Hand-over note after the customer visit

The customer is a specialist maker of vacuum tube lifters who sells through dealers. He needs a two-pad suction foot for palletising cartons by hand, mostly in food plants. The operator hangs it under the lifter, picks one carton or two side by side, turns the load and sets it down.

**What it handles**
- Rating 40 kg, shared by both pads; proof load twice that.
- Smallest pick: one carton, 400 x 300 mm on top. Widest: two 400 mm square cartons side by side, so suction centres at least 400 mm apart.
- Side-by-side cartons may differ by 10 mm in height. Tops slope by up to 4° either way.
- The lightest board marks above 0.15 MPa.

**Supply:** 200 mbar of vacuum at worst, 550 mbar at most. We want twice the rated load held at 200 mbar.

**Handling**
- Pad spacing changes without tools. A pad left loose must not fall off, and a set pad must stay put under a 200 N knock.
- The load turns by hand through any angle, with no more than 5 N m at 40 kg centred.
- Mass up to 6 kg. Height from port rim to carton up to 230 mm, as ceilings are low.

**Coupling, fixed by lifters in the field:** a 120 x 155 mm plate, 3 mm thick, port in the centre. Two opposite corners are cut back to a 155 mm circle about the port. Each of the others has a 7 mm locking hole, 42 and 67 mm off the port's centre lines. The gasket seat is flat over 94 mm and sunk 2 mm. The port is 50 mm outside and stands 8 mm above that seat.

**Surroundings:** 0 to 35 °C, washed down with alkaline foam.

**Business:** 400 a year. Factory cost up to EUR 700, tooling included over three years. Dealers do the servicing, so a worn carton seal must be changed in 15 minutes with ordinary hand tools.

## Design

**1. What the carton sizes ask of the pads**

40 kg weighs 392 N. Twice that at 200 mbar (0.02 N/mm²) needs 39,200 mm² of suction, or 19,600 mm² a pad. Round cups of that area are 158 mm across, and would hold each of two 400 mm cartons over less than half its length. I choose long pads with a lip of 115 x 340 mm, which hold most of it; two touching cover 230 x 340 mm.

I count only the hard sole inside the lip, 78 x 300 mm: 2 x 23,400 x 0.02 = 936 N, or 2.4 times the load.

**2. One tube carries the pads and the air**

Fixed pads at 400 mm centres would span 515 mm and overhang the small carton, so the pads must slide. The beam is a 40 x 40 x 2 mm square tube, 520 mm long with its caps. At proof load, 400 N hangs 204 mm outside the neck. There the air opening takes 30 mm out of the top wall and leaves a section modulus of about 1,760 mm³: 81.6 N m gives 46 MPa.

A solid flat bar 40 mm wide would need 16 mm of thickness for the same stress. It would weigh 2.6 kg against 1.2 kg for the tube, and carry no air. The capped tube is also the manifold. Alkaline foam attacks aluminium, so the metal pieces we make are 304 stainless.

Air could pass from beam to sleeve through sliding seals, but these would run over long slots and wear. Two spiral hoses of 28 mm bore do it with bought parts.

**3. Pads that slide but cannot drop**

Each sleeve encloses the beam, with 0.8 mm of play for raw tube. A star knob with an M8 stud presses a 3 mm gib on the beam's front, which spreads the thrust to the tube's corners. At 2 N m the stud gives about 2/(0.2 x 0.008) = 1,250 N. Two faces at a friction of 0.15 hold 2 x 0.15 x 1,250 = 375 N, against the 200 N knock.

Stop screws let each pad out to 224 mm from the middle, so centres reach 448 mm. Inward, the lips meet at 115 mm. The stop screws sit in blind bushes and open no leak.

**4. Two cartons of different height**

The lip's skirt stands 9 mm proud of the sole. On rigid mounts it could not bridge 10 mm, so each pad gets 15 mm of spring travel. The spring has 3 mm wire, 40 mm outside diameter and five working coils: 70,000 x 3⁴/(8 x 37³ x 5) = 2.8 N/mm. It pushes with 33 N extended and 75 N closed.

Inside it, a 15 mm pin hangs from the sleeve and ends in a 9 mm tongue. An acetal slider round the tongue runs in a 25 x 20 x 2 mm tube on the pad. The rectangular fit keeps the pad square to the beam; in a round guide the cross pin would have to. An 8 mm cross pin lets the pad rock 5° each way and rides in two slots, whose upper ends carry the load.

A 200 N knock at the sole acts 61 mm below the top of the tongue: 12.2 N m gives about 73 MPa there. Beside the pin's bore the tongue is weaker; I estimate up to 100 MPa, still to be tested.

**5. A sole to spare the board**

If the lip alone met the carton, the board would be drawn up into the pad. A 6 mm acetal retainer is the sole. Its channels, 4 mm wide and 3.75 mm deep, leave about 14,700 mm² of land. Vacuum under the skirt loads the land too: over the whole lip at 550 mbar, 0.055 x 39,100/14,700 = 0.146 MPa. The closed spring's 75 N raises this to 0.151 MPa. Channels 6 mm wide and 2.5 mm deep would pass as much air, but leave 12,300 mm² and put up to 0.18 MPa on the board.

The retainer also clamps the moulded silicone lip with ten M5 screws. A bonded lip would mean a new pad back at each change. The screws open only into the vacuum space, so their threads need no seals. The pressed ridge above is both spine and air duct. Slotted screens keep tape out of it.

**6. Turning the load under the port**

The spindle is the vacuum port. Its 75.7 mm collar turns between an acetal washer and an acetal ring. A rolling bearing would turn more easily but need seals against foam. The washer carries about 440 N at a mean radius of 34 mm: at a friction of 0.1 that is 1.5 N m, before seal drag. At 0 °C the ring's bore closes on the collar by about 0.14 mm, out of 0.3 mm of play.

Four steel posts pass through the ring, so the M6 screws clamp steel on steel and the acetal carries no preload.

**7. Where the cost aim decides**

Stock tube and laser-cut sheet replace castings and milled blocks. Both pads are the same part turned half round, so one ridge tool and one lip mould serve both. Hoses, knobs, clamps, O-rings and pivot bushes are bought. There are no cables or sensors.

**Making, at 400 a year**
- Beam, neck and guide tubes: sawn from stock tube, then milled. Tabs locate the neck for welding, and the guide tubes on the pads.
- Springs: coiled from wire.
- Flat pieces of one thickness: laser cut. End caps start so and are milled. Sleeves and straps are also bent, so they keep one thickness and open corners.
- Ridge and coupling plate: laser blanks, pressed, with rounded bends.
- Spindle, spigots, posts, bushes, standoffs and pins: turned. The guide pin is also milled.
- Retainer: routed from 6 mm sheet. Slider: milled and broached. Swivel ring: turned and milled.
- Lip: compression moulded, pulled straight off its core.
- Steel pieces are passivated; the welds are TIG, except projection-welded nuts and standoffs.

**Assembly and service**
1. Weld bushes, caps, spigots, neck and flange to the beam; leak-test it.
2. Drop the cover with its posts over the spindle, then weld on the coupling plate. The slit thrust washer springs in afterwards, away from the heat, and can be replaced.
3. Weld pin, lugs and sleeve to each sleeve floor, with the gib captive. Weld up each pad's back.
4. Fit slider, guide tube, cross pin and clip in the open. Add the spring, close it with the pad's back and drive the M8 screw from below.
5. Fit lip, screens and retainer.
6. Slide both units onto the beam; fit stop screws and knobs, with food-grade grease on the knobs' studs. Screw the swivel to the flange, then fit the hoses.

For a new lip, the dealer undoes ten screws from below.

**Check against the brief**
- Twice the load at 200 mbar: met, 2.4 by area. Porous board is to be tested: the sole's channels give each pad about 180 mm² of air way, less than the spigot's 415 mm².
- Proof load 800 N: beam at 46 MPa, under a quarter of 304's yield; whole foot to be tested.
- 400 x 300 mm carton: met, 230 x 340 mm. Hose bends at both ends of the pads' travel are to be tested.
- Centres 400 mm apart: met, 448 mm.
- 10 mm height difference: the travel is enough, 15 mm, but the pad on the higher carton pushes back with 33 + 28 = 61 N off centre; to be tested by hand. A pad held at its rocking stop and pushed well off centre can stick in its guide. How far off centre must be worked out, and the slider lengthened if a carton can push there.
- 4° slope: met along the pad, 5°. Across it only the skirt's reach is shown: 4° across 115 mm takes 8 mm, and the skirt stands 9 mm proud of the sole. With 6 mm it would follow only about 3°, and a second joint would add height and parts. The long skirt spreads further when pressed flat, so its sealing is to be tested on sloping board and with the two lips touching.
- Board pressure 0.15 MPa: missed at worst, and to be tested. The sole's own area gives 0.09 MPa, and vacuum under the skirt with a closed spring brings it to as much as 0.151 MPa. That leaves no margin, and the board may not bear evenly on the land. The sole needs more land before release, for instance from fewer cross channels.
- Tool-free spacing, no dropped pad: met, by the star knobs and by a stop screw at each end of the beam.
- 200 N knock: 375 N calculated; to be tested with wet faces, and with grease from the studs on them.
- Turning torque 5 N m, through any angle: to be tested. It rises with a carton off centre, the price of a plain bearing.
- Height 230 mm: met, 208 mm. The hose arches rise about level with the port rim, so their clearance to the lifter's head needs a trial fit.
- Mass 6 kg: estimated 5.1 kg; to be weighed.
- Coupling: met, drawn to the given sizes.
- 0 to 35 °C: collar play remains; to be tested.
- Alkaline foam: to be tested. The knobs have polyamide grips and stainless studs, as the foam would attack phenolic grips and zinc plating. They cost a little more, and the studs need fresh food-grade grease after washing, so as not to seize in the stainless nuts. The knobs are replaceable.
- Seal change in 15 minutes: to be tested.
- EUR 700: not costed; parts, labour and tooling spread over 1,200 feet have to be added up first. Stock tube, sheet parts, shared pad tools and bought parts serve it.

The skirt and the channels must be tried on cartons before the design's release.

design.py (build123d, millimetres) builds the pieces and their assembly, and ends with product, the parts list, where each made piece names the folder of its shop programs. Part 1 of 2:

FILE: design.py
"""Two-pad suction foot for a vacuum tube lifter: a swivelling stainless beam with two sliding, sprung carton pads."""

import math

from build123d import *


# Beam and neck
BEAM, BEAM_R, BEAM_LENGTH, BEAM_Z = 40, 3, 520, 108
BEAM_WALL, CAP_T, CAP_PILOT, CAP_PLAY = 2, 3, 1, 0.4
CAP_CHAMFER = 1
NECK_H, NECK_WELD, NECK_WELD_L = 39, 3, 36
NECK_TAB_W, NECK_TAB_H, NECK_WAY_W, NECK_WAY_R = 25, 2, 30, 3  # the neck's tabs stand in the air openings of beam and flange
STOP_X = 249
BUSH_D, BUSH_PILOT, BUSH_LENGTH = 13, 11, 15  # blind bush that keeps the stop screw out of the vacuum
BUSH_TAP, BUSH_DRILL = 9.5, 11.5
PILOT_PLAY = 0.2  # round a pilot that is welded in

# Swivel
SWIVEL_D, DISC_T, RING_H = 115, 3, 10
SWIVEL_SCREWS_X, SWIVEL_SCREWS_Y = 80, 54  # four screws, set so that a driver passes beside the beam
POST_HEAD, POST_HEAD_H = 12, 3
POST_D, POST_PLAY = 10, 1  # tapped posts that the screws clamp, so that the acetal carries no preload
RING_FLOOR, RING_LIP, THROAT_PLAY = 4.2, 1.3, 0.6  # the collar has 0.3 of end float
COLLAR_D, COLLAR_H, COLLAR_PLAY, NOSE_H = 76, 4, 0.3, 3.7
WASHER_BORE, WASHER_T, WASHER_PLAY, WASHER_SLIT = 62, 1.5, 0.4, 1
TAB_W, TAB_REACH, NOTCH_PLAY, NOTCH_DEPTH = 6, 44, 0.3, 1.7  # keys the thrust washer to the ring
SEAL_BORE, SEAL_CORD, SEAL_GLAND = 50, 2.5, 2.1  # O-ring 50 x 2.5 on the spindle's nose, squeezed all round wherever the collar lies in its play
FACE_SEAL_BORE, FACE_SEAL_CORD, FACE_GROOVE_W, FACE_GROOVE_DEPTH = 60, 2.5, 3.3, 1.9  # O-ring 60 x 2.5 under the ring
PORT_D, PORT_BORE, PORT_TOP, HUB_D = 50, 45, 208, 51
HUB_PLAY = 2  # in the cover

# Coupling plate: twists into the quick-release of the lifter's head
PLATE_W, PLATE_L, PLATE_T, PLATE_TOP, PLATE_BLEND = 120, 155, 3, 202, 40
DISH_FLOOR_D, DISH_RIM_D, DISH_DEPTH, DISH_R = 96, 110, 2, 6
LOCK_D, LOCK_X, LOCK_Y = 7, 42, 67

# Sleeves and knobs
PAD_X = 150
SLEEVE_LENGTH, SLEEVE_T, SLEEVE_R = 40, 2.5, 2.5
SLEEVE_FLOOR_T, SLEEVE_LAP = 4, 1  # the channel's legs just lap the floor's edges; seams as thick as the legs fill the open corners and are dressed round
SLEEVE_PLAY = 0.8  # for raw tube in a welded sleeve
GIB_L, GIB_H, GIB_T, GIB_TAB_W, GIB_TAB_H, GIB_PLAY = 36, 39, 3, 8, 3, 0.4
GIB_RESERVE = 0.7  # left behind the gib's tab when the knob has taken up all the sleeve's play
NUT_AF, NUT_H, NUT_PILOT, NUT_PILOT_H = 14, 6.5, 10.4, 0.9  # DIN 929 M8
KNOB_D, KNOB_LOBES, KNOB_H, KNOB_STAR_H, KNOB_HUB = 32, 7, 20, 10, 14  # DIN 6336
FLUTE_R, FLUTE_DEPTH = 7.5, 3.5
STUD_D, STUD_PITCH, STUD_LENGTH = 8, 1.25, 15
STUD_COLLAR, STUD_COLLAR_H = 12, 5  # bare steel under the grip
STUD_ROOT, STUD_HEX, STUD_HEX_H = 9, 11, 5  # the head that the grip is moulded over

# Spring mounts
PIN_D = 15
PIVOT_Z, TRAVEL, ROCK = 59.5, 15, 5
SHANK_W, PILOT_W, PILOT_BEVEL = 14, 11, 3  # flats that keep the pin off the tube's sides, and flats that clock it in the floor
TONGUE_W, TONGUE_L, TONGUE_ABOVE, TONGUE_BELOW, TONGUE_LEAD, TONGUE_RUNOUT = 9, 14, 10.5, 7, 0.8, 3
GUIDE_W, GUIDE_R = 20, 3
GUIDE_DEPTH, GUIDE_WALL, GUIDE_TAB_H, MOUTH_ROOM = 25, 2, 1.8, 1.3  # rectangular tube 25 x 20 x 2
WINDOW, WINDOW_R, WINDOW_Z = 9, 3, 45
SLIDER_ABOVE, SLIDER_BELOW, SLIDER_R, SLIDER_LEAD, SLIDE_PLAY = 9.5, 13.5, 1.5, 0.5, 0.3
POCKET_W, POCKET_L = 9.1, 14.2  # for the tongue
PIVOT_D, PIVOT_PLAY, PIVOT_SLOT, PIVOT_FLOAT = 8, 0.05, 8.4, 0.3
PIVOT_HEAD, PIVOT_HEAD_H, PIVOT_EDGE, PIVOT_TAIL, PIVOT_LEAD = 12, 2, 0.5, 2.5, 1  # head and clip stand out of the guide's sides, inside the spring
CLIP_BORE, CLIP_D, CLIP_T, CLIP_PLAY = 6, 12, 0.7, 0.05  # DIN 6799
PIVOT_BUSH_D, PIVOT_BUSH_L, PIVOT_BUSH_PRESS = 9, 8, 0.04  # sold oversize, for an H7 hole
SPRING_D, SPRING_WIRE, SPRING_COILS = 40, 3, 5
SPRING_FREE, SPRING_PLAY = 65, 0.6
SEAT_X, SEAT_W, SEAT_H, SEAT_T, SEAT_TAB_W, SEAT_TAB_H = 13, 16, 4, 3, 8, 3
BRIDGE_W, BRIDGE_END, BRIDGE_T = 13, 18, 6  # waist, ends and thickness of the guide's foot
FOOT_W, FOOT_L, FOOT_T, FOOT_WELD = 24, 56, 2, 2
FOOT_SCREW, FOOT_SCREW_L, FOOT_HOLE, FOOT_ACCESS = 8, 10, 8.4, 16
FOOT_SEAL_BORE, FOOT_SEAL_D, FOOT_SEAL_T = 8.7, 14, 1
DOWEL_D, DOWEL_L, DOWEL_Y = 3, 4, 24

# Pads
LIP_W, LIP_L, LIP_R, LIP_H, LIP_EDGE = 115, 340, 20, 19, 1.2
LIP_TOP_W, LIP_TOP_L, LIP_TOP_R = 80, 302, 6
FLOOR_Z, SKIRT_ROOT, SKIRT_TIP = 15, 0.5, 0.8  # underside of the lip's floor; the skirt's inside
BEAD_INSET, BEAD_W, BEAD_H = 1.5, 1.5, 0.6  # sealing bead under the base plate
RIDGE_W, RIDGE_L, RIDGE_H, RIDGE_TOP_W, RIDGE_T, RIDGE_R = 51, 272, 9.5, 28, 1.5, 3
BASE_W, BASE_L, BASE_T = 52, 273, 1.5
RETAINER_W, RETAINER_L, RETAINER_T, RETAINER_R = 78, 300, 6, 5  # the skirt stands 9 proud of it, as a slope of 4 degrees takes 8 across the lip
CHANNEL_W, CHANNEL_DEPTH, CHANNEL_PITCH = 4, 3.75, 29  # narrow, to leave land that spares the board
PAD_SCREW_X, PAD_SCREW_PITCH, PAD_SCREW_ROWS, RECESS_D, RECESS_DEPTH = 16, 62, 5, 11, 3.2  # rows so close that the retainer presses the bead between them
STANDOFF_D, STANDOFF_HEAD, STANDOFF_HEAD_H, STANDOFF_PLAY = 7, 9, 1, 0.8  # the acetal grows 0.4 at its end screws over 35 C
STANDOFF_RELIEF_D, STANDOFF_RELIEF_H = 5.3, 1.6  # takes the thread's run-out under the head of an ISO 7380 M5 screw
INLET_W, INLET_L, INLET_R = 18, 60, 4  # one in each half of the pad, so that lip and retainer fit either way round
SCREEN_RIM, SCREEN_T, SCREEN_SLOTS, SCREEN_SLOT_W, SCREEN_PITCH = 3, 0.5, 13, 3, 4.5
STRAP_L, STRAP_W, STRAP_T, STRAP_R, STRAP_Y = 66, 16, 1.5, 1.5, 60
RIVET_D, RIVET_HOLE, RIVET_X = 3, 3.1, 9.5

# Hoses
SPIGOT_D, SPIGOT_FOOT, SPIGOT_LENGTH, SPIGOT_Y = 28, 29, 30, -105  # for hose of 28 bore
SPIGOT_BORE, SPIGOT_HOLE, SPIGOT_PILOT_H, BARB_D, BARB_LENGTH = 23, 25, 1.5, 28.8, 5
HOSE_D, HOSE_GAP, WIRE_D, WIRE_PITCH, HOSE_END, WIRE_FROM = 30, 2.5, 2, 10, 18, 15
HOSE_SQUEEZE = 0.3  # by which a clamp draws the hose's bore in on its spigot
BAND_W, BAND_T, BAND_AT = 9, 0.7, 9  # DIN 3017 worm-drive clamp, 25 to 40
WORM_D, WORM_LENGTH, WORM_AF = 10, 22, 7
FRONT_HOSE_WAY = [(4, -111, 139), (12, -153, 170), (48, -182, 188), (95, -177, 182), (130, -134, 128)]  # no bend is tighter than R45
REAR_HOSE_WAY = [(-11, 106, 129), (-42, 134, 180), (-95, 161, 192), (-136, 160, 155), (-152, 115, 104)]

# Clearance holes
M6_CLEAR = 6.6

# Worked out
BEAM_TOP = BEAM_Z + BEAM / 2
TUBE_LENGTH = BEAM_LENGTH - 2 * CAP_T
BUSH_POINT = 2.5 / math.tan(math.radians(70))
FLANGE_Z = BEAM_TOP + NECK_H
RING_Z = FLANGE_Z + DISC_T
COVER_Z = RING_Z + RING_H
SPINDLE_Z = COVER_Z - WASHER_T - COLLAR_H
DISH_Z = PLATE_TOP - PLATE_T - DISH_DEPTH
SLEEVE_IN = BEAM + SLEEVE_PLAY
SLEEVE_DEEP = SLEEVE_IN + GIB_T
SLEEVE_FRONT = SLEEVE_IN / 2 + GIB_T + SLEEVE_T
SLEEVE_Z = BEAM_Z - SLEEVE_IN / 2 - SLEEVE_FLOOR_T
PIVOT_DROP = SLEEVE_Z - PIVOT_Z
PIN_LENGTH = PIVOT_DROP + TONGUE_BELOW
PIVOT_GRIP = GUIDE_W + 2 * PIVOT_FLOAT
RIDGE_TOP = LIP_H + RIDGE_H
RIDGE_RUN = (RIDGE_W - RIDGE_TOP_W) / 2
GUIDE_Z = RIDGE_TOP + FOOT_T
SPRING_FITTED = SLEEVE_Z - GUIDE_Z
GUIDE_LENGTH = SPRING_FITTED - TRAVEL - MOUTH_ROOM
GUIDE_IN_W, GUIDE_IN_DEPTH = GUIDE_W - 2 * GUIDE_WALL, GUIDE_DEPTH - 2 * GUIDE_WALL
SLIDER_W, SLIDER_DEPTH = GUIDE_IN_W - SLIDE_PLAY, GUIDE_IN_DEPTH - SLIDE_PLAY
BASE_Z = LIP_H - BASE_T
RETAINER_Z = FLOOR_Z - RETAINER_T
STANDOFF_LENGTH = LIP_H - RETAINER_Z - RECESS_DEPTH
SLIDE_OUT = STOP_X - 5 - SLEEVE_LENGTH / 2 - PAD_X  # to the head of the M6 stop screw
SLIDE_IN = PAD_X - SLEEVE_LENGTH / 2 - BEAM / 2 - NECK_WELD + SLEEVE_PLAY / 2  # to the neck's weld
SWIVEL_HOLES = [(p.position.X, p.position.Y) for p in GridLocations(SWIVEL_SCREWS_X, SWIVEL_SCREWS_Y, 2, 2)]
PAD_HOLES = [(p.position.X, p.position.Y) for p in GridLocations(2 * PAD_SCREW_X, PAD_SCREW_PITCH, 2, PAD_SCREW_ROWS)]
LONG_CHANNELS = [-CHANNEL_PITCH, 0, CHANNEL_PITCH]
CROSS_CHANNELS = [p.position.Y for p in GridLocations(0, PAD_SCREW_PITCH / 2, 1, 2 * PAD_SCREW_ROWS)]
INLETS = [(0, side * (PAD_SCREW_ROWS - 2) * PAD_SCREW_PITCH / 2) for side in (-1, 1)]  # between the two outer rows of screws
DOWEL_HOLES = [(0, -DOWEL_Y), (0, DOWEL_Y)]
RIVET_HOLES = [(x, y) for y in (-STRAP_Y, STRAP_Y) for x in (-RIVET_X, RIVET_X)]
LOCK_HOLES = [(LOCK_X, -LOCK_Y), (-LOCK_X, LOCK_Y)]
ON_BASE = (Align.CENTER, Align.CENTER, Align.MIN)
HANGING = (Align.CENTER, Align.CENTER, Align.MAX)


# ---- Beam

def make_beam():
    """Square tube along X; with its caps it is the vacuum manifold."""
    with BuildPart() as beam:
        with BuildSketch(Plane.YZ):
            RectangleRounded(BEAM, BEAM, BEAM_R)
            RectangleRounded(BEAM - 2 * BEAM_WALL, BEAM - 2 * BEAM_WALL, BEAM_R - BEAM_WALL, mode=Mode.SUBTRACT)
        extrude(amount=TUBE_LENGTH / 2, both=True)
        with BuildSketch():
            RectangleRounded(BEAM + PILOT_PLAY, NECK_WAY_W, NECK_WAY_R)
            with Locations((-STOP_X, 0), (STOP_X, 0)):
                Circle(BUSH_PILOT / 2)
        extrude(amount=BEAM, mode=Mode.SUBTRACT)
        with BuildSketch(Plane.XZ):
            Circle(SPIGOT_HOLE / 2)
        extrude(amount=BEAM, both=True, mode=Mode.SUBTRACT)
    return beam.part


def make_end_cap():
    """Its pilot sits in the tube; its chamfer leads the sleeve onto the beam."""
    with BuildPart() as cap:
        with BuildSketch():
            RectangleRounded(BEAM, BEAM, BEAM_R)
        extrude(amount=CAP_T)
        chamfer(cap.edges().group_by(Axis.Z)[-1], CAP_CHAMFER)
        with BuildSketch():
            RectangleRounded(BEAM - 2 * BEAM_WALL - CAP_PLAY, BEAM - 2 * BEAM_WALL - CAP_PLAY, BEAM_R - BEAM_WALL)
        extrude(amount=-CAP_PILOT)
    return cap.part


def make_stop_bush():
    """Blind M6 bush, welded flush into the beam's top wall; its face is z = 0."""
    pilot = (BUSH_PILOT - PILOT_PLAY) / 2
    with BuildPart() as bush:
        with BuildSketch(Plane.XZ):
            Polygon((0, -BUSH_LENGTH), (BUSH_D / 2, -BUSH_LENGTH), (BUSH_D / 2, -BEAM_WALL), (pilot, -BEAM_WALL), (pilot, -0.3), (pilot - 0.3, 0),
                    (3, 0), (3, -BUSH_TAP), (2.5, -BUSH_TAP), (2.5, -BUSH_DRILL), (0, -BUSH_DRILL - BUSH_POINT), align=None)
        revolve(axis=Axis.Z)
    return bush.part


def make_neck():
    """Two tabs at each end locate and clock it in the beam and in the flange."""
    with BuildPart() as neck:
        with BuildSketch():
            RectangleRounded(BEAM, BEAM, BEAM_R)
            RectangleRounded(BEAM - 2 * BEAM_WALL, BEAM - 2 * BEAM_WALL, BEAM_R - BEAM_WALL, mode=Mode.SUBTRACT)
        extrude(amount=NECK_H)
        with Locations((0, 0, NECK_H / 2)), GridLocations(BEAM - BEAM_WALL, 0, 2, 1):
            Box(BEAM_WALL, NECK_TAB_W, NECK_H + 2 * NECK_TAB_H)
    return neck.part


SPIGOT_OUTSIDE = [(SPIGOT_FOOT / 2, 0), (SPIGOT_FOOT / 2, HOSE_GAP), (SPIGOT_D / 2, HOSE_GAP), (SPIGOT_D / 2, SPIGOT_LENGTH - BARB_LENGTH - 1),
                  (BARB_D / 2, SPIGOT_LENGTH - BARB_LENGTH), (BARB_D / 2, SPIGOT_LENGTH - 3), (SPIGOT_D / 2 - 0.5, SPIGOT_LENGTH)]


def make_spigot():
    """Hose tail with a lead-in, a barb, and a foot that stops the hose; its pilot sits in the wall that it is welded to."""
    pilot = (SPIGOT_HOLE - PILOT_PLAY) / 2
    with BuildPart() as spigot:
        with BuildSketch(Plane.XZ):
            Polygon((SPIGOT_BORE / 2, -SPIGOT_PILOT_H), (pilot, -SPIGOT_PILOT_H), (pilot, 0), *SPIGOT_OUTSIDE, (SPIGOT_BORE / 2, SPIGOT_LENGTH), align=None)
        revolve(axis=Axis.Z)
    return spigot.part


# ---- Swivel and coupling

def make_neck_flange():
    with BuildPart() as flange:
        with BuildSketch():
            Circle(SWIVEL_D / 2)
            RectangleRounded(BEAM + PILOT_PLAY, NECK_WAY_W, NECK_WAY_R, mode=Mode.SUBTRACT)
            with Locations(SWIVEL_HOLES):
                Circle(M6_CLEAR / 2, mode=Mode.SUBTRACT)
        extrude(amount=DISC_T)
    return flange.part


GLAND_R, THROAT_R = SEAL_BORE / 2 + SEAL_GLAND, (SEAL_BORE + THROAT_PLAY) / 2
RING_INSIDE = [(COLLAR_D / 2 + 0.5, RING_H), (COLLAR_D / 2, RING_H - 0.8), (COLLAR_D / 2, RING_FLOOR), (GLAND_R + 0.5, RING_FLOOR), (GLAND_R, RING_FLOOR - 0.9),
               (GLAND_R, RING_LIP), (THROAT_R, RING_LIP), (THROAT_R, 0)]


def make_swivel_ring():
    """Radial and lower thrust bearing of the spindle's collar, with the gland of the turning seal."""
    with BuildPart() as ring:
        with BuildSketch(Plane.XZ):
            Polygon((SWIVEL_D / 2, 0), (SWIVEL_D / 2, RING_H), *RING_INSIDE, align=None)
        revolve(axis=Axis.Z)
        with BuildSketch():
            Circle(FACE_SEAL_BORE / 2 + FACE_GROOVE_W)
            Circle(FACE_SEAL_BORE / 2, mode=Mode.SUBTRACT)
        extrude(amount=FACE_GROOVE_DEPTH, mode=Mode.SUBTRACT)
        with BuildSketch(Plane.XY.offset(RING_H)):
            SlotOverall(2 * TAB_REACH + NOTCH_PLAY, TAB_W + NOTCH_PLAY)
            split(bisect_by=Plane.YZ, keep=Keep.BOTTOM)
        extrude(amount=-NOTCH_DEPTH, mode=Mode.SUBTRACT)
        with Locations(SWIVEL_HOLES):
            Hole((POST_D + POST_PLAY) / 2)
    return ring.part


def make_swivel_cover():
    """Carries the foot on the thrust washer."""
    with BuildPart() as cover:
        with BuildSketch():
            Circle(SWIVEL_D / 2)
            Circle((HUB_D + HUB_PLAY) / 2, mode=Mode.SUBTRACT)
            with Locations(SWIVEL_HOLES):
                Circle(POST_D / 2, mode=Mode.SUBTRACT)
        extrude(amount=DISC_T)
    return cover.part


POST_R, POST_LENGTH = (POST_D - PILOT_PLAY) / 2, RING_H + DISC_T
POST_OUTSIDE = [(POST_R - 0.4, -POST_LENGTH), (POST_R, 0.4 - POST_LENGTH), (POST_R, 0), (POST_HEAD / 2, 0), (POST_HEAD / 2, POST_HEAD_H - 0.5), (POST_HEAD / 2 - 0.5, POST_HEAD_H)]


def make_swivel_post():
    """Sleeve nut, tapped M6 through. The load hangs on its head, which lies on the cover (z = 0); tacks only keep it from turning."""
    with BuildPart() as post:
        with BuildSketch(Plane.XZ):
            Polygon((3, -POST_LENGTH), *POST_OUTSIDE, (3, POST_HEAD_H), align=None)
        revolve(axis=Axis.Z)
    return post.part


def make_thrust_washer():
    """Slit, so that it springs over the collar after welding, and can be changed."""
    with BuildPart() as washer:
        with BuildSketch():
            SlotOverall(2 * TAB_REACH, TAB_W)
            split(bisect_by=Plane.YZ, keep=Keep.BOTTOM)
            Circle((COLLAR_D - WASHER_PLAY) / 2)
            Circle(WASHER_BORE / 2, mode=Mode.SUBTRACT)
            Rectangle(COLLAR_D, WASHER_SLIT, align=(Align.MIN, Align.CENTER), mode=Mode.SUBTRACT)
        extrude(amount=WASHER_T)
    return washer.part


COLLAR_R, SPINDLE_LENGTH, SHOULDER = (COLLAR_D - COLLAR_PLAY) / 2, PORT_TOP - SPINDLE_Z, DISH_Z - SPINDLE_Z
SPINDLE_UNDER = [(SEAL_BORE / 2 - 0.4, -NOSE_H), (SEAL_BORE / 2, 0.8 - NOSE_H), (SEAL_BORE / 2, 0), (COLLAR_R - 0.4, 0), (COLLAR_R, 0.4)]
SPINDLE_OUTSIDE = [(COLLAR_R, COLLAR_H - 0.4), (COLLAR_R - 0.4, COLLAR_H), (HUB_D / 2, COLLAR_H), (HUB_D / 2, SHOULDER),
                   (PORT_D / 2, SHOULDER), (PORT_D / 2, SPINDLE_LENGTH - 0.5), (PORT_D / 2 - 0.5, SPINDLE_LENGTH)]


def make_spindle():
    """The vacuum port. The foot hangs on its collar, whose two faces take a tilting load on acetal; its nose turns in the seal."""
    with BuildPart() as spindle:
        with BuildSketch(Plane.XZ):
            Polygon((PORT_BORE / 2, -NOSE_H), *SPINDLE_UNDER, *SPINDLE_OUTSIDE, (PORT_BORE / 2 + 0.5, SPINDLE_LENGTH), (PORT_BORE / 2, SPINDLE_LENGTH - 0.5), align=None)
        revolve(axis=Axis.Z)
    return spindle.part


def dish_form(lift, reach=PLATE_L, depth=20):
    """All that lies under the dished sheet's underside (lift = 0) or its top (lift = PLATE_T)."""
    shift = (PLATE_T - lift) * math.tan(math.atan2(DISH_DEPTH, (DISH_RIM_D - DISH_FLOOR_D) / 2) / 2)
    foot, rim = (DISH_FLOOR_D / 2 + shift, lift), (DISH_RIM_D / 2 + shift, lift + DISH_DEPTH)
    with BuildPart() as form:
        with BuildSketch(Plane.XZ) as section:
            Polygon((0, -depth), (reach, -depth), (reach, rim[1]), rim, foot, (0, lift), align=None)
            fillet(section.vertices().sort_by_distance(foot)[0], DISH_R + PLATE_T - lift)
            fillet(section.vertices().sort_by_distance(rim)[0], DISH_R + lift)
        revolve(axis=Axis.Z)
    return form.part


def plate_outline():
    """Two opposite corners are rounded about the port, so that the plate twists in."""
    with BuildSketch() as outline:
        Circle(PLATE_L / 2)
        with Locations((PLATE_W / 2, -PLATE_L / 2), (-PLATE_W / 2, PLATE_L / 2)):
            Rectangle(PLATE_W, PLATE_L)
        Rectangle(PLATE_W, PLATE_L, mode=Mode.INTERSECT)
        sides = outline.vertices().group_by(Axis.X)
        corners = (sides[0] + sides[-1]).sort_by_distance((0, 0))
        fillet(corners[:2], PLATE_BLEND)
        fillet(outline.vertices().sort_by_distance((0, 0))[-2:], 1.5)
    return outline.sketch


def make_coupling_plate():
    """The gasket of the lifter's head seats in the dish, and its locking pin drops into a corner hole."""
    outline, over, under = plate_outline(), dish_form(PLATE_T), dish_form(0, PLATE_L + 1, 21)
    with BuildPart() as plate:
        extrude(outline, amount=10, both=True)
        add(over, mode=Mode.INTERSECT)
        add(under, mode=Mode.SUBTRACT)
        Hole((PORT_D + PILOT_PLAY) / 2)
        with Locations(LOCK_HOLES):
            Hole(LOCK_D / 2)
    return plate.part


# ---- Sleeves and spring mounts

def make_sleeve():
    """A channel over the beam and the gib, closed below by its floor; the beam's axis is X."""
    with BuildPart() as sleeve:
        with BuildSketch(Plane.YZ) as section:
            with Locations((-GIB_T / 2, -SLEEVE_IN / 2 - SLEEVE_LAP)):
                Rectangle(SLEEVE_DEEP + 2 * SLEEVE_T, SLEEVE_LAP + SLEEVE_IN + SLEEVE_T, align=(Align.CENTER, Align.MIN))
                Rectangle(SLEEVE_DEEP, SLEEVE_LAP + SLEEVE_IN, align=(Align.CENTER, Align.MIN), mode=Mode.SUBTRACT)
            fillet(section.vertices().group_by(Axis.Y)[-2], SLEEVE_R)
            fillet(section.vertices().group_by(Axis.Y)[-1], SLEEVE_R + SLEEVE_T)
        extrude(amount=SLEEVE_LENGTH / 2, both=True)
        with BuildSketch(Plane.XZ):
            Circle((NUT_PILOT + PILOT_PLAY) / 2)
        extrude(amount=SLEEVE_FRONT, mode=Mode.SUBTRACT)
    return sleeve.part


def make_sleeve_floor():
    """The flats of its middle hole clock the guide pin; the notch holds the gib, and the front seam stops short of it."""
    with BuildPart() as floor:
        with BuildSketch():
            with Locations((0, -GIB_T / 2)):
                Rectangle(SLEEVE_LENGTH, SLEEVE_DEEP)
            with Locations((0, SLEEVE_IN / 2 - BEAM + GIB_RESERVE)):
                Rectangle(GIB_TAB_W + GIB_PLAY, 2 * GIB_T, align=(Align.CENTER, Align.MAX), mode=Mode.SUBTRACT)
            with GridLocations(2 * SEAT_X, 0, 2, 1):
                Rectangle(SEAT_T + PILOT_PLAY, SEAT_TAB_W + PILOT_PLAY, mode=Mode.SUBTRACT)
        extrude(amount=SLEEVE_FLOOR_T)
        with BuildSketch():
            Circle((PIN_D + PILOT_PLAY) / 2)
            Rectangle(PILOT_W + PILOT_PLAY, 2 * PIN_D, mode=Mode.INTERSECT)
        extrude(amount=SLEEVE_FLOOR_T, mode=Mode.SUBTRACT)
    return floor.part


def make_gib():
    """Spreads the knob's thrust to the corners of the beam; its tab keeps it captive in the sleeve."""
    with BuildPart() as gib:
        with BuildSketch():
            RectangleRounded(GIB_L, GIB_H, 2, align=(Align.CENTER, Align.MIN))
            Rectangle(GIB_TAB_W, 2 * GIB_TAB_H)
        extrude(amount=GIB_T)
    return gib.part


PIN_OUTSIDE = [(PIN_D / 2 - TONGUE_LEAD, -PIN_LENGTH), (PIN_D / 2, TONGUE_LEAD - PIN_LENGTH),
               (PIN_D / 2, SLEEVE_FLOOR_T - PILOT_BEVEL), (PIN_D / 2 - PILOT_BEVEL, SLEEVE_FLOOR_T)]
PIN_FLATS = [(TONGUE_W / 2, -PIN_LENGTH), (TONGUE_W / 2, TONGUE_ABOVE - PIVOT_DROP), (SHANK_W / 2, TONGUE_ABOVE - PIVOT_DROP), (SHANK_W / 2, 0),
             (PILOT_W / 2, 0), (PILOT_W / 2, SLEEVE_FLOOR_T - PILOT_BEVEL), (PILOT_W / 2 - PILOT_BEVEL, SLEEVE_FLOOR_T)]
TAPER = math.tan(math.radians(ROCK))
TAPER_APEX = POCKET_L / 2 / math.cos(math.radians(ROCK))
TONGUE_CROWN = (TAPER_APEX - TONGUE_L / 2) / TAPER
TONGUE_EDGE = [(TAPER_APEX - TAPER * abs(h), h - PIVOT_DROP) for h in (-TONGUE_BELOW - 1, -TONGUE_CROWN, TONGUE_CROWN, TONGUE_ABOVE)]


def make_guide_pin():
    """Welded through the whole thickness of the sleeve's floor (z = 0). The tongue's tapered edges stop the rocking, flat on the slider's pocket."""
    with BuildPart() as pin:
        with BuildSketch(Plane.XZ):
            Polygon((0, -PIN_LENGTH), *PIN_OUTSIDE, (0, SLEEVE_FLOOR_T), align=None)
        revolve(axis=Axis.Z)
        with BuildSketch(Plane.XZ):
            Polygon(*PIN_FLATS, *((-x, z) for x, z in reversed(PIN_FLATS)), align=None)
        extrude(amount=PIN_D, both=True, mode=Mode.INTERSECT)
        with BuildSketch(Plane.YZ):
            with BuildLine():
                edge = Polyline((PIN_D, TONGUE_EDGE[0][1]), *TONGUE_EDGE)
                runout = JernArc(edge @ 1, edge % 1, TONGUE_RUNOUT, -90)
                Line(runout @ 1, edge @ 0)
            make_face()
            mirror(about=Plane.YZ)
        extrude(amount=PIN_D, both=True, mode=Mode.SUBTRACT)
        with Locations(Plane.YZ * Pos(0, -PIVOT_DROP)):
            Hole(PIVOT_BUSH_D / 2)
    return pin.part


def make_slider():
    """Acetal box round the tongue, and all that rubs in the guide tube; its legs pass beside the guide's foot. The pivot is the X axis."""
    with BuildPart() as slider:
        with BuildSketch(Plane.XY.offset(-SLIDER_BELOW)):
            RectangleRounded(SLIDER_W, SLIDER_DEPTH, SLIDER_R)
        extrude(amount=SLIDER_ABOVE + SLIDER_BELOW)
        chamfer(slider.edges().group_by(Axis.Z)[0], SLIDER_LEAD)
        Box(POCKET_W, POCKET_L, 3 * SLIDER_BELOW, mode=Mode.SUBTRACT)
        with Locations((0, 0, -TONGUE_BELOW)):
            Box(GUIDE_W, POCKET_L, SLIDER_BELOW, align=HANGING, mode=Mode.SUBTRACT)
        with Locations(Plane.YZ):
            Hole(PIVOT_D / 2)
    return slider.part


PIVOT_R, GROOVE_END = (PIVOT_D - PIVOT_PLAY) / 2, PIVOT_GRIP + CLIP_T + CLIP_PLAY
PIVOT_LENGTH = GROOVE_END + PIVOT_TAIL


def make_pivot_pin():
    """Clevis pin on which the pad hangs; z = 0 is the underside of its head."""
    with BuildPart() as pin:
        Cylinder(PIVOT_HEAD / 2, PIVOT_HEAD_H, align=ON_BASE)
        Cylinder(PIVOT_R, PIVOT_LENGTH, align=HANGING)
        chamfer(pin.edges().group_by(Axis.Z)[0], PIVOT_LEAD)
        chamfer(pin.edges().group_by(Axis.Z)[-1], PIVOT_EDGE)
        with BuildSketch(Plane.XY.offset(-GROOVE_END)):
            Circle(PIVOT_D)
            Circle(CLIP_BORE / 2, mode=Mode.SUBTRACT)
        extrude(amount=CLIP_T + CLIP_PLAY, mode=Mode.SUBTRACT)
    return pin.part


SLOT_L, SLOT_Z = TRAVEL + 2 * PIVOT_R, PIVOT_Z - TRAVEL / 2 - GUIDE_Z


def make_guide_tube():
    """The ends of its slots stop the travel; its tabs stand in the foot plate (z = 0). Windows and slots let it be washed out."""
    with BuildPart() as tube:
        with BuildSketch(Plane.XY.offset(-GUIDE_TAB_H)):
            RectangleRounded(GUIDE_W, GUIDE_DEPTH, GUIDE_R)
            RectangleRounded(GUIDE_IN_W, GUIDE_IN_DEPTH, GUIDE_R - GUIDE_WALL, mode=Mode.SUBTRACT)
        extrude(amount=GUIDE_TAB_H + GUIDE_LENGTH)
        with BuildSketch(Plane.YZ):
            Rectangle(GUIDE_IN_DEPTH, 2 * GUIDE_TAB_H, align=(Align.CENTER, Align.MAX))
            Rectangle(BRIDGE_W + PILOT_PLAY, 2 * BRIDGE_T)
            with Locations((0, SLOT_Z)):
                SlotOverall(SLOT_L, PIVOT_SLOT, rotation=90)
        extrude(amount=GUIDE_W, both=True, mode=Mode.SUBTRACT)
        with BuildSketch(Plane.XZ):
            with Locations((0, WINDOW_Z - GUIDE_Z)):
                RectangleRounded(WINDOW, WINDOW, WINDOW_R)
        extrude(amount=GUIDE_DEPTH, both=True, mode=Mode.SUBTRACT)
    return tube.part


def make_guide_foot():
    """Bridge across the guide tube, tapped M8 for the pad. It is welded outside the tube, clear of the slider's run; its ends centre the spring."""
    with BuildPart() as foot:
        with BuildSketch():
            Circle((SPRING_D - SPRING_PLAY) / 2 - SPRING_WIRE)
            Rectangle(SPRING_D, BRIDGE_END, mode=Mode.INTERSECT)
            with GridLocations(0, BRIDGE_W + BRIDGE_END, 1, 2):
                Rectangle(GUIDE_W + PILOT_PLAY, BRIDGE_END, mode=Mode.SUBTRACT)
        extrude(amount=BRIDGE_T)
        Hole(FOOT_SCREW / 2)
    return foot.part


def make_foot_plate():
    """Seats the spring, clocks the guide tube by its tabs, and spreads its pull along the thin ridge."""
    with BuildPart() as foot:
        with BuildSketch():
            RectangleRounded(FOOT_W, FOOT_L, 2)
            Circle(FOOT_HOLE / 2, mode=Mode.SUBTRACT)
            with GridLocations(0, GUIDE_DEPTH - GUIDE_WALL, 1, 2):
                Rectangle(GUIDE_W, GUIDE_WALL + PILOT_PLAY, mode=Mode.SUBTRACT)
            with Locations(DOWEL_HOLES):
                Circle(RIVET_HOLE / 2, mode=Mode.SUBTRACT)
        extrude(amount=FOOT_T)
    return foot.part


def make_spring_seat():
    """Lug under the sleeve's floor (y = 0); a pair centres the spring's top, beside the way of the guide tube."""
    with BuildPart() as seat:
        with BuildSketch() as outline:
            Rectangle(SEAT_W, SEAT_H, align=(Align.CENTER, Align.MAX))
            chamfer(outline.vertices().group_by(Axis.Y)[0], 1)
            Rectangle(SEAT_TAB_W, 2 * SEAT_TAB_H)
        extrude(amount=SEAT_T)
    return seat.part


def make_spring():
    """Compression spring with closed ends, as fitted."""
    with BuildPart() as spring:
        Cylinder(SPRING_D / 2, SPRING_FITTED, align=ON_BASE)
        Hole(SPRING_D / 2 - SPRING_WIRE)
    return spring.part


# ---- Pads

def ridge_form(inset, below):
    """A hipped roof from z = -below up: the ridge's outside (inset = 0) or its inside (inset = RIDGE_T)."""
    slope = math.atan2(RIDGE_H, RIDGE_RUN)
    grow = below / math.tan(slope) - inset / math.sin(slope)
    with BuildPart() as form:
        with BuildSketch(Plane.XY.offset(-below)):
            Rectangle(RIDGE_W + 2 * grow, RIDGE_L + 2 * grow)
        extrude(amount=below + RIDGE_H - inset, taper=90 - math.degrees(slope))
        fillet(form.edges() - form.edges().group_by(Axis.Z)[0], RIDGE_R + RIDGE_T - inset)
    return form.part


def make_ridge():
    """The pad's pressed back: its spine and its air duct."""
    outside, inside = ridge_form(0, 0), ridge_form(RIDGE_T, 1)
    with BuildPart() as ridge:
        add(outside)
        add(inside, mode=Mode.SUBTRACT)
        with Locations((0, SPIGOT_Y)):
            Hole(SPIGOT_HOLE / 2)
        Hole(FOOT_HOLE / 2)
        with Locations(RIVET_HOLES + DOWEL_HOLES):
            Hole(RIVET_HOLE / 2)
    return ridge.part


def make_base_plate():
    """Both ends of its standoffs lie in the vacuum, inside the lip's bead, so they cannot leak."""
    with BuildPart() as base:
        with BuildSketch():
            RectangleRounded(BASE_W, BASE_L, 1.5)
            Circle(FOOT_ACCESS / 2, mode=Mode.SUBTRACT)
            with Locations(INLETS):
                RectangleRounded(INLET_W, INLET_L, INLET_R, mode=Mode.SUBTRACT)
            with Locations(PAD_HOLES):
                Circle((STANDOFF_D + PILOT_PLAY) / 2, mode=Mode.SUBTRACT)
        extrude(amount=BASE_T)
    return base.part


STANDOFF_OUTSIDE = [(STANDOFF_D / 2 - 0.3, -STANDOFF_LENGTH), (STANDOFF_D / 2, 0.3 - STANDOFF_LENGTH), (STANDOFF_D / 2, 0), (STANDOFF_HEAD / 2, 0), (STANDOFF_HEAD / 2, STANDOFF_HEAD_H)]


def make_standoff():
    """Tapped M5 through; its head is welded on the base plate (z = 0), and the pad screw seats on its counterbored end."""
    with BuildPart() as standoff:
        with BuildSketch(Plane.XZ):
            Polygon((2.5, -STANDOFF_LENGTH), *STANDOFF_OUTSIDE, (2.5, STANDOFF_HEAD_H), align=None)
        revolve(axis=Axis.Z)
        with Locations((0, 0, -STANDOFF_LENGTH)):
            Cylinder(STANDOFF_RELIEF_D / 2, STANDOFF_RELIEF_H, align=ON_BASE, mode=Mode.SUBTRACT)
    return standoff.part


def make_strap():
    """Lies on the ridge (z = 0); its turned-down ends hold the lip's long sides flat."""
    with BuildPart() as strap:
        with BuildSketch(Plane.XZ) as section:
            with Locations((0, -RIDGE_H)):
                Rectangle(STRAP_L, RIDGE_H + STRAP_T, align=(Align.CENTER, Align.MIN))
                Rectangle(STRAP_L - 2 * STRAP_T, RIDGE_H, align=(Align.CENTER, Align.MIN), mode=Mode.SUBTRACT)
            fillet(section.vertices().group_by(Axis.Y)[-2], STRAP_R)
            fillet(section.vertices().group_by(Axis.Y)[-1], STRAP_R + STRAP_T)
        extrude(amount=STRAP_W / 2, both=True)
        with Locations((-RIVET_X, 0), (RIVET_X, 0)):
            Hole(RIVET_HOLE / 2)
    return strap.part


def lip_outside():
    """The lip as one lump, with the seat of the base plate and its sealing bead."""
    with BuildPart() as lump:
        with BuildSketch(Plane.XY.offset(LIP_EDGE)):
            RectangleRounded(LIP_W, LIP_L, LIP_R)
        with BuildSketch(Plane.XY.offset(LIP_H)):
            RectangleRounded(LIP_TOP_W, LIP_TOP_L, LIP_TOP_R)
        loft(ruled=True)
        with BuildSketch():
            RectangleRounded(LIP_W, LIP_L, LIP_R)
        extrude(amount=LIP_EDGE)
        fillet(lump.edges().group_by(Axis.Z)[-1], 4)
        with BuildSketch(Plane.XY.offset(BASE_Z)):
            RectangleRounded(BASE_W + 0.4, BASE_L + 0.4, 1.5)
        extrude(amount=LIP_H, mode=Mode.SUBTRACT)
        with BuildSketch(Plane.XY.offset(BASE_Z)):
            RectangleRounded(BASE_W - 2 * BEAD_INSET, BASE_L - 2 * BEAD_INSET, BEAD_W + 2)
            RectangleRounded(BASE_W - 2 * (BEAD_INSET + BEAD_W), BASE_L - 2 * (BEAD_INSET + BEAD_W), 2, mode=Mode.SUBTRACT)
        extrude(amount=BEAD_H)
    return lump.part


def lip_room():
    """The vacuum chamber under the lip, with the screens' recesses, the inlets and the holes for the standoffs."""
    with BuildPart() as room:
        with BuildSketch():
            RectangleRounded(LIP_W - 2 * SKIRT_TIP, LIP_L - 2 * SKIRT_TIP, LIP_R - SKIRT_TIP)
        with BuildSketch(Plane.XY.offset(FLOOR_Z)):
            RectangleRounded(LIP_TOP_W + 2 * SKIRT_ROOT, LIP_TOP_L + 2 * SKIRT_ROOT, LIP_TOP_R + SKIRT_ROOT)
        loft(ruled=True)
        with BuildSketch(Plane.XY.offset(FLOOR_Z)):
            with Locations(INLETS):
                RectangleRounded(INLET_W + 2 * SCREEN_RIM + 0.4, INLET_L + 2 * SCREEN_RIM + 0.4, INLET_R + SCREEN_RIM)
        extrude(amount=SCREEN_T)
        with BuildSketch(Plane.XY.offset(FLOOR_Z)):
            with Locations(INLETS):
                RectangleRounded(INLET_W, INLET_L, INLET_R)
            with Locations(PAD_HOLES):
                Circle((STANDOFF_D + STANDOFF_PLAY) / 2)
        extrude(amount=BASE_Z - FLOOR_Z)
    return room.part


def make_lip():
    outside, room = lip_outside(), lip_room()
    with BuildPart() as lip:
        add(outside)
        add(room, mode=Mode.SUBTRACT)
    return lip.part


def make_retainer():
    """Clamps the lip's floor and is the sole that the carton bears on: 147 cm2 of lands between air channels, with the screw heads sunk."""
    with BuildPart() as retainer:
        with BuildSketch():
            RectangleRounded(RETAINER_W, RETAINER_L, RETAINER_R)
            with Locations(INLETS):
                RectangleRounded(INLET_W, INLET_L, INLET_R, mode=Mode.SUBTRACT)
            with Locations(PAD_HOLES):
                Circle((STANDOFF_D + STANDOFF_PLAY) / 2, mode=Mode.SUBTRACT)
        extrude(amount=RETAINER_T)
        with BuildSketch():
            with Locations([(x, 0) for x in LONG_CHANNELS]):
                Rectangle(CHANNEL_W, RETAINER_L + 2)
            with Locations([(0, y) for y in CROSS_CHANNELS]):
                Rectangle(RETAINER_W + 2, CHANNEL_W)
        extrude(amount=CHANNEL_DEPTH, mode=Mode.SUBTRACT)
        with Locations(PAD_HOLES):
            Cylinder(RECESS_D / 2, RECESS_DEPTH, align=ON_BASE, mode=Mode.SUBTRACT)
    return retainer.part


def make_screen():
    """Keeps tape and labels out of the hose."""
    with BuildPart() as screen:
        with BuildSketch():
            RectangleRounded(INLET_W + 2 * SCREEN_RIM, INLET_L + 2 * SCREEN_RIM, INLET_R + SCREEN_RIM)
            with GridLocations(0, SCREEN_PITCH, 1, SCREEN_SLOTS):
                SlotOverall(INLET_W, SCREEN_SLOT_W, mode=Mode.SUBTRACT)
        extrude(amount=SCREEN_T)
    return screen.part


# ---- Bought parts

def hose_path(side, way, begin):
    """From the beam's spigot to a pad's; side is 1 for the front hose and -1 for the rear one."""
    start, leave = ((0, -side * (BEAM / 2 + along), BEAM_Z) for along in (begin, SPIGOT_LENGTH))
    end, arrive = ((side * PAD_X, side * SPIGOT_Y, RIDGE_TOP + along) for along in (begin, SPIGOT_LENGTH))
    with BuildLine() as path:
        Line(start, leave)
        Spline(leave, *way, arrive, tangents=[(0, -side, 0), (0, 0, -1)], tangent_scalars=[1, 1])
        Line(arrive, end)
    return path.wire()


def make_hose(path):
    """The length that bends, from clamp to clamp."""
    with BuildPart() as hose:
        with BuildSketch(Plane(path @ 0, z_dir=path % 0)):
            Circle(HOSE_D / 2)
            Circle(SPIGOT_D / 2, mode=Mode.SUBTRACT)
        sweep(path=path)
    return hose.part


def make_hose_end():
    """The length of hose under a clamp, which doesn't bend."""
    with BuildPart() as end:
        Cylinder(HOSE_D / 2, HOSE_END - HOSE_GAP, align=ON_BASE)
        Hole((SPIGOT_D - HOSE_SQUEEZE) / 2)
    return end.part


def make_hose_wire(path):
    """The helix that keeps the hose open under vacuum."""
    per_turn, turns = 8, round(path.length / WIRE_PITCH)
    across, points = Vector(1, 0, 0), []
    for k in range(turns * per_turn + 1):
        at = k / (turns * per_turn)
        along, angle = path % at, 2 * math.pi * k / per_turn
        across = (across - along * across.dot(along)).normalized()
        points.append(path @ at + (across * math.cos(angle) + along.cross(across) * math.sin(angle)) * ((HOSE_D + WIRE_D) / 2 - 0.1))
    helix = Edge.make_spline(points)
    with BuildPart() as wire:
        with BuildSketch(Plane(helix @ 0, z_dir=helix % 0)):
            Circle(WIRE_D / 2)
        sweep(path=Wire([helix.trim(k / turns, (k + 1) / turns) for k in range(turns)]), is_frenet=True, clean=False)
    return wire.part


def make_hose_clamp():
    """Band about Z, worm housing toward -Y, screw head toward +X."""
    worm = Plane.YZ * Pos(-(HOSE_D + WORM_D) / 2 - BAND_T, 0)
    with BuildPart() as clamp:
        Cylinder(HOSE_D / 2 + BAND_T, BAND_W)
        with Locations((0, -HOSE_D / 2 - 1)):
            Box(WORM_LENGTH - 6, 6, BAND_W)
        with Locations(worm):
            Cylinder(WORM_D / 2, WORM_LENGTH)
            Cylinder(WORM_AF / 2 - 0.5, WORM_LENGTH / 2 + 2, align=ON_BASE)
        with BuildSketch(Plane(worm).offset(WORM_LENGTH / 2 + 2)):
            RegularPolygon(WORM_AF / 2, 6, major_radius=False)
        extrude(amount=6)
        with Locations(Plane(worm).offset(WORM_LENGTH / 2 + 8)):
            Box(2 * WORM_AF, 1.2, 3, mode=Mode.SUBTRACT)
        Hole(HOSE_D / 2)
    return clamp.part


def make_knob():
    """Star grip, moulded over its stud; z = 0 is the face of the stud's collar."""
    stud = make_knob_stud()
    with BuildPart() as knob:
        with BuildSketch(Plane.XY.offset(KNOB_H - KNOB_STAR_H)) as star:
            Circle(KNOB_D / 2)
            with PolarLocations(KNOB_D / 2 - FLUTE_DEPTH + FLUTE_R, KNOB_LOBES):
                Circle(FLUTE_R, mode=Mode.SUBTRACT)
            fillet(star.vertices(), 1.8)
        extrude(amount=KNOB_STAR_H)
        fillet(knob.edges().group_by(Axis.Z)[-1] + knob.edges().group_by(Axis.Z)[0], 1.5)
        with Locations((0, 0, STUD_COLLAR_H)):
            Cone(KNOB_HUB / 2, KNOB_HUB / 2 + 2, KNOB_H - KNOB_STAR_H - STUD_COLLAR_H, align=ON_BASE)
        add(stud, mode=Mode.SUBTRACT)
    return knob.part


def make_knob_stud():
    with BuildPart() as stud:
        with Locations((0, 0, STUD_ROOT)):
            Cylinder(STUD_D / 2, STUD_ROOT + STUD_LENGTH, align=HANGING)
        chamfer(stud.edges().group_by(Axis.Z)[0], 0.8)
        Cylinder(STUD_COLLAR / 2, STUD_COLLAR_H, align=ON_BASE)
        with BuildSketch(Plane.XY.offset(STUD_ROOT)):
            RegularPolygon(STUD_HEX / 2, 6, major_radius=False)
        extrude(amount=STUD_HEX_H)
    return stud.part


def make_weld_nut():
    with BuildPart() as nut:
        with BuildSketch():
            RegularPolygon(NUT_AF / 2, 6, major_radius=False)
        extrude(amount=NUT_H)
        Cone(NUT_AF / 2 + NUT_H * math.sqrt(3), NUT_AF / 2, NUT_H, align=ON_BASE, mode=Mode.INTERSECT)
        Cylinder(NUT_PILOT / 2, NUT_PILOT_H, align=HANGING)
        Hole(STUD_D / 2)
    return nut.part


def make_cap_screw(d, length, head_d, socket):
    with BuildPart() as screw:
        Cylinder(head_d / 2, d, align=ON_BASE)
        Cylinder(d / 2, length, align=HANGING)
        chamfer(screw.edges().group_by(Axis.Z)[-1] + screw.edges().group_by(Axis.Z)[0], 0.5)
        with BuildSketch(Plane.XY.offset(d)):
            RegularPolygon(socket / 2, 6, major_radius=False)
        extrude(amount=-0.55 * d, mode=Mode.SUBTRACT)
    return screw.part


def make_button_screw(d, length, socket):
    head_r, head_h = 0.95 * d, 0.55 * d
    with BuildPart() as screw:
        with BuildSketch(Plane.XZ):
            with BuildLine():
                Polyline((0.4 * d, head_h), (0, head_h), (0, -length), (d / 2 - 0.5, -length), (d / 2, 0.5 - length), (d / 2, 0), (head_r, 0), (head_r, 0.4))
                RadiusArc((head_r, 0.4), (0.4 * d, head_h), -1.1 * d)
            make_face()
        revolve(axis=Axis.Z)
        with BuildSketch(Plane.XY.offset(head_h)):
            RegularPolygon(socket / 2, 6, major_radius=False)
        extrude(amount=-0.6 * head_h, mode=Mode.SUBTRACT)
    return screw.part


def make_ring(bore, outside, height):
    with BuildPart() as ring:
        Cylinder(outside / 2, height, align=ON_BASE)
        Hole(bore / 2)
    return ring.part


def make_pivot_clip():
    """Its mouth is toward +X."""
    with BuildPart() as clip:
        with BuildSketch():
            Circle(CLIP_D / 2)
            Circle(CLIP_BORE / 2, mode=Mode.SUBTRACT)
            Rectangle(CLIP_D, 0.88 * CLIP_BORE, align=(Align.MIN, Align.CENTER), mode=Mode.SUBTRACT)
        extrude(amount=CLIP_T)
    return clip.part


def make_foot_dowel():
    with BuildPart() as dowel:
        Cylinder(DOWEL_D / 2, DOWEL_L, align=ON_BASE)
        chamfer(dowel.edges().filter_by(GeomType.CIRCLE), 0.3)
    return dowel.part


def make_weld(leg, length):
    """A fillet weld that is left undressed, along Y, against a wall at x = 0."""
    with BuildPart() as weld:
        with BuildSketch():
            SlotOverall(length, 2 * leg, rotation=90)
        extrude(amount=0.9 * leg, taper=45)
        split(bisect_by=Plane.YZ)
    return weld.part


def make_rivet():
    grip, head_r, head_h = STRAP_T + RIDGE_T, 2.6, 1.8
    with BuildPart() as rivet:
        with BuildSketch(Plane.XZ):
            with BuildLine():
                Polyline((head_r, 0), (RIVET_D / 2, 0), (RIVET_D / 2, -grip), (head_r, -grip))
                RadiusArc((head_r, -grip), (0, -grip - head_h), 2.8)
                Line((0, -grip - head_h), (0, head_h))
                RadiusArc((0, head_h), (head_r, 0), 2.8)
            make_face()
        revolve(axis=Axis.Z)
    return rivet.part


def make_o_ring(bore, cord):
    with BuildPart() as ring:
        Torus((bore + cord) / 2, cord / 2)
    return ring.part

if __name__ == "__main__":
    end_cap, stop_bush, spigot, seat, clamp = make_end_cap(), make_stop_bush(), make_spigot(), make_spring_seat(), make_hose_clamp()
    sleeve, sleeve_floor, weld_nut, knob, knob_stud = make_sleeve(), make_sleeve_floor(), make_weld_nut(), make_knob(), make_knob_stud()
    guide_pin, slider, pivot_pin, spring, guide_tube = make_guide_pin(), make_slider(), make_pivot_pin(), make_spring(), make_guide_tube()
    ridge, base_plate, strap, lip, retainer, screen = make_ridge(), make_base_plate(), make_strap(), make_lip(), make_retainer(), make_screen()
    stop_screw, swivel_screw, swivel_post, rivet = make_cap_screw(6, 8, 10, 5), make_cap_screw(6, 20, 10, 5), make_swivel_post(), make_rivet()
    standoff, pad_screw, hose_end, foot_plate = make_standoff(), make_button_screw(5, 6, 3), make_hose_end(), make_foot_plate()
    gib, guide_foot, pivot_clip, pivot_bush = make_gib(), make_guide_foot(), make_pivot_clip(), make_ring(PIVOT_D, PIVOT_BUSH_D + PIVOT_BUSH_PRESS, PIVOT_BUSH_L)
    foot_screw, foot_seal = make_cap_screw(FOOT_SCREW, FOOT_SCREW_L, 13, 6), make_ring(FOOT_SEAL_BORE, FOOT_SEAL_D, FOOT_SEAL_T)
    foot_dowel, foot_weld, neck_weld = make_foot_dowel(), make_weld(FOOT_WELD, FOOT_W - 2), make_weld(NECK_WELD, NECK_WELD_L)

    SIDES = (-1, 1)  # copy 1 is the left one, copy 2 the right one
    sleeves = [Pos(side * PAD_X, 0, 0) for side in SIDES]
    pads = [Pos(-PAD_X, 0, 0) * Rot(0, 0, 180), Pos(PAD_X, 0, 0)]
    pivots = [pad * Pos(0, 0, PIVOT_Z) * Rot(0, 90, 0) for pad in pads]
    knobs = [at * Pos(0, -BEAM / 2 - GIB_T - STUD_LENGTH, BEAM_Z) * Rot(90, 0, 0) * Rot(0, 0, turn) for at, turn in zip(sleeves, (26, 0))]
    spigots = [*(Pos(0, -side * BEAM / 2, BEAM_Z) * Rot(side * 90, 0, 0) for side in SIDES), *(pad * Pos(0, SPIGOT_Y, RIDGE_TOP) for pad in pads)]
    clamp_turns = [Rot(0, 0, 30), Rot(0, 180, 0) * Rot(0, 0, 150), Rot(0, 180, 0) * Rot(0, 0, 90), Rot(0, 0, -12)]

    assembly = Compound(children=[
        Pos(0, 0, DISH_Z) * make_coupling_plate(),  # Coupling plate-1
        Pos(0, 0, SPINDLE_Z) * make_spindle(),  # Spindle-1
        Pos(0, 0, RING_Z + (RING_LIP + RING_FLOOR) / 2) * make_o_ring(SEAL_BORE, SEAL_CORD),  # Spindle seal-1
        Pos(0, 0, COVER_Z) * make_swivel_cover(),  # Swivel cover-1
        *[Pos(x, y, COVER_Z + DISC_T) * swivel_post for x, y in SWIVEL_HOLES],  # Swivel post
        Pos(0, 0, COVER_Z - WASHER_T) * make_thrust_washer(),  # Thrust washer-1
        Pos(0, 0, RING_Z) * make_swivel_ring(),  # Swivel ring-1
        Pos(0, 0, RING_Z + FACE_GROOVE_DEPTH / 2) * make_o_ring(FACE_SEAL_BORE, FACE_SEAL_CORD),  # Flange seal-1
        Pos(0, 0, FLANGE_Z) * make_neck_flange(),  # Neck flange-1
        *[Pos(x, y, FLANGE_Z) * Rot(180, 0, 0) * swivel_screw for x, y in SWIVEL_HOLES],  # Swivel screw
        Pos(0, 0, BEAM_TOP) * make_neck(),  # Neck-1
        *[Rot(0, 0, turn) * Pos(BEAM / 2, 0, BEAM_TOP) * neck_weld for turn in (180, 0)],  # Neck weld
        Pos(0, 0, BEAM_Z) * make_beam(),  # Beam-1
        *[Pos(side * TUBE_LENGTH / 2, 0, BEAM_Z) * Rot(0, side * 90, 0) * end_cap for side in SIDES],  # End cap
        *[Pos(side * STOP_X, 0, BEAM_TOP) * stop_bush for side in SIDES],  # Stop bush
        *[Pos(side * STOP_X, 0, BEAM_TOP) * stop_screw for side in SIDES],  # Stop screw
        *[at * spigot for at in spigots],  # Spigot
        *[at * Pos(0, 0, BEAM_Z) * sleeve for at in sleeves],  # Sleeve
        *[at * Pos(0, 0, SLEEVE_Z) * sleeve_floor for at in sleeves],  # Sleeve floor
        *[at * Pos(0, -BEAM / 2, SLEEVE_Z + SLEEVE_FLOOR_T) * Rot(90, 0, 0) * gib for at in sleeves],  # Gib
        *[at * Pos(0, -SLEEVE_FRONT, BEAM_Z) * Rot(90, 0, 0) * weld_nut for at in sleeves],  # Weld nut
        *[at * knob for at in knobs],  # Star knob
        *[at * knob_stud for at in knobs],  # Knob stud
        *[at * Pos(0, 0, SLEEVE_Z) * guide_pin for at in sleeves],  # Guide pin
        *[at * Pos(x - SEAT_T / 2, 0, SLEEVE_Z) * Location(Plane.YZ) * seat for at in sleeves for x in (-SEAT_X, SEAT_X)],  # Spring seat
        *[pad * Pos(0, 0, GUIDE_Z) * spring for pad in pads],  # Spring
        *[pad * Pos(0, 0, PIVOT_Z) * slider for pad in pads],  # Slider
        *[at * Pos(0, 0, -PIVOT_BUSH_L / 2) * pivot_bush for at in pivots],  # Pivot bush
        *[at * Pos(0, 0, PIVOT_GRIP / 2) * pivot_pin for at in pivots],  # Pivot pin
        *[at * Pos(0, 0, -PIVOT_GRIP / 2 - CLIP_T) * Rot(0, 0, 90) * pivot_clip for at in pivots],  # Pivot clip
        *[pad * Pos(0, 0, GUIDE_Z) * guide_tube for pad in pads],  # Guide tube
        *[pad * Pos(0, 0, GUIDE_Z) * guide_foot for pad in pads],  # Guide foot
        *[pad * Pos(0, 0, RIDGE_TOP) * foot_plate for pad in pads],  # Foot plate
        *[pad * Pos(x, y, GUIDE_Z - DOWEL_L) * foot_dowel for pad in pads for x, y in DOWEL_HOLES],  # Foot dowel
        *[pad * Rot(0, 0, turn) * Pos(FOOT_L / 2, 0, RIDGE_TOP) * foot_weld for pad in pads for turn in (-90, 90)],  # Foot weld
        *[pad * Pos(0, 0, RIDGE_TOP - RIDGE_T - FOOT_SEAL_T) * foot_seal for pad in pads],  # Foot seal
        *[pad * Pos(0, 0, RIDGE_TOP - RIDGE_T - FOOT_SEAL_T) * Rot(180, 0, 0) * foot_screw for pad in pads],  # Foot screw
        *[pad * Pos(0, 0, LIP_H) * ridge for pad in pads],  # Ridge
        *[pad * Pos(0, 0, BASE_Z) * base_plate for pad in pads],  # Base plate
        *[pad * Pos(x, y, LIP_H) * standoff for pad in pads for x, y in PAD_HOLES],  # Standoff
        *[pad * Pos(0, y, RIDGE_TOP) * strap for pad in pads for y in (-STRAP_Y, STRAP_Y)],  # Strap
        *[pad * Pos(x, y, RIDGE_TOP + STRAP_T) * rivet for pad in pads for x, y in RIVET_HOLES],  # Rivet
        *[pad * lip for pad in pads],  # Lip
        *[pad * Pos(x, y, FLOOR_Z) * screen for pad in pads for x, y in INLETS],  # Screen
        *[pad * Pos(0, 0, RETAINER_Z) * retainer for pad in pads],  # Retainer
        *[pad * Pos(x, y, RETAINER_Z + RECESS_DEPTH) * Rot(180, 0, 0) * pad_screw for pad in pads for x, y in PAD_HOLES],  # Pad screw
        make_hose(hose_path(-1, REAR_HOSE_WAY, HOSE_END)),  # Rear hose-1
        make_hose_wire(hose_path(-1, REAR_HOSE_WAY, WIRE_FROM)),  # Rear hose wire-1
        make_hose(hose_path(1, FRONT_HOSE_WAY, HOSE_END)),  # Front hose-1
        make_hose_wire(hose_path(1, FRONT_HOSE_WAY, WIRE_FROM)),  # Front hose wire-1
        *[at * Pos(0, 0, HOSE_GAP) * hose_end for at in spigots],  # Hose end
        *[at * Pos(0, 0, BAND_AT) * turn * clamp for at, turn in zip(spigots, clamp_turns)],  # Hose clamp
    ])

    def made(name, material="stainless steel 304", finish="stainless steel", **more):
        return {name: {"folder": name.lower().replace(" ", "_"), "material": material, "finish": finish, **more}}

    def stainless(name, **more):
        return {"bought": name, "material": "stainless steel 304", "finish": "stainless steel", **more}

    def hose(name, grams, finish="#eadcd2 plastic"):
        return {name: {"bought": "polyurethane suction hose, bore 28, with a sheathed helix of coppered wire", "material": "TPU", "finish": finish, "grams": grams, "flexible": True}}

    def copies(name, first, last):
        return [f"{name}-{k}" for k in range(first, last + 1)]

    def put(names, way, travel, **more):
        return {"put": names if isinstance(names, list) else [names], "from": way, "travel": travel, **more}

    UP, DOWN, FRONT, REAR = [0, 0, 1], [0, 0, -1], [0, -1, 0], [0, 1, 0]
    KNOB = "DIN 6336 star knob 32 with stud M8x15, polyamide and stainless steel"
    posts = copies("Swivel post", 1, 4)
    bodies = {"coupling": ["Coupling plate-1", "Spindle-1", "Spindle seal-1"],
              "beam": ["Beam-1", "Neck-1", "Neck flange-1", "Flange seal-1", "Swivel ring-1", "Thrust washer-1", "Swivel cover-1",
                       *posts, *copies("Swivel screw", 1, 4),
                       *(copy for name in ("Neck weld", "End cap", "Stop bush", "Stop screw", "Spigot", "Hose end", "Hose clamp") for copy in copies(name, 1, 2))]}
    # The swivel is packed with food-grade grease: about 1 N m empty, and 3 N m with 40 kg centred.
    joints = [{"name": "swivel", "type": "hinge", "on": "coupling", "moves": "beam", "at": [0, 0, SPINDLE_Z + COLLAR_H / 2], "axis": UP, "holds_by": "hand"}]
    joins = [["Coupling plate-1", "Spindle-1", "weld"], ["Neck-1", "Beam-1", "weld"], ["Neck flange-1", "Neck-1", "weld"],
             *([post, "Swivel cover-1", "weld"] for post in posts)]  # all welds are TIG, but for nuts and standoffs
    stops, springs, slings, units, fitting = [], [], [], [], []
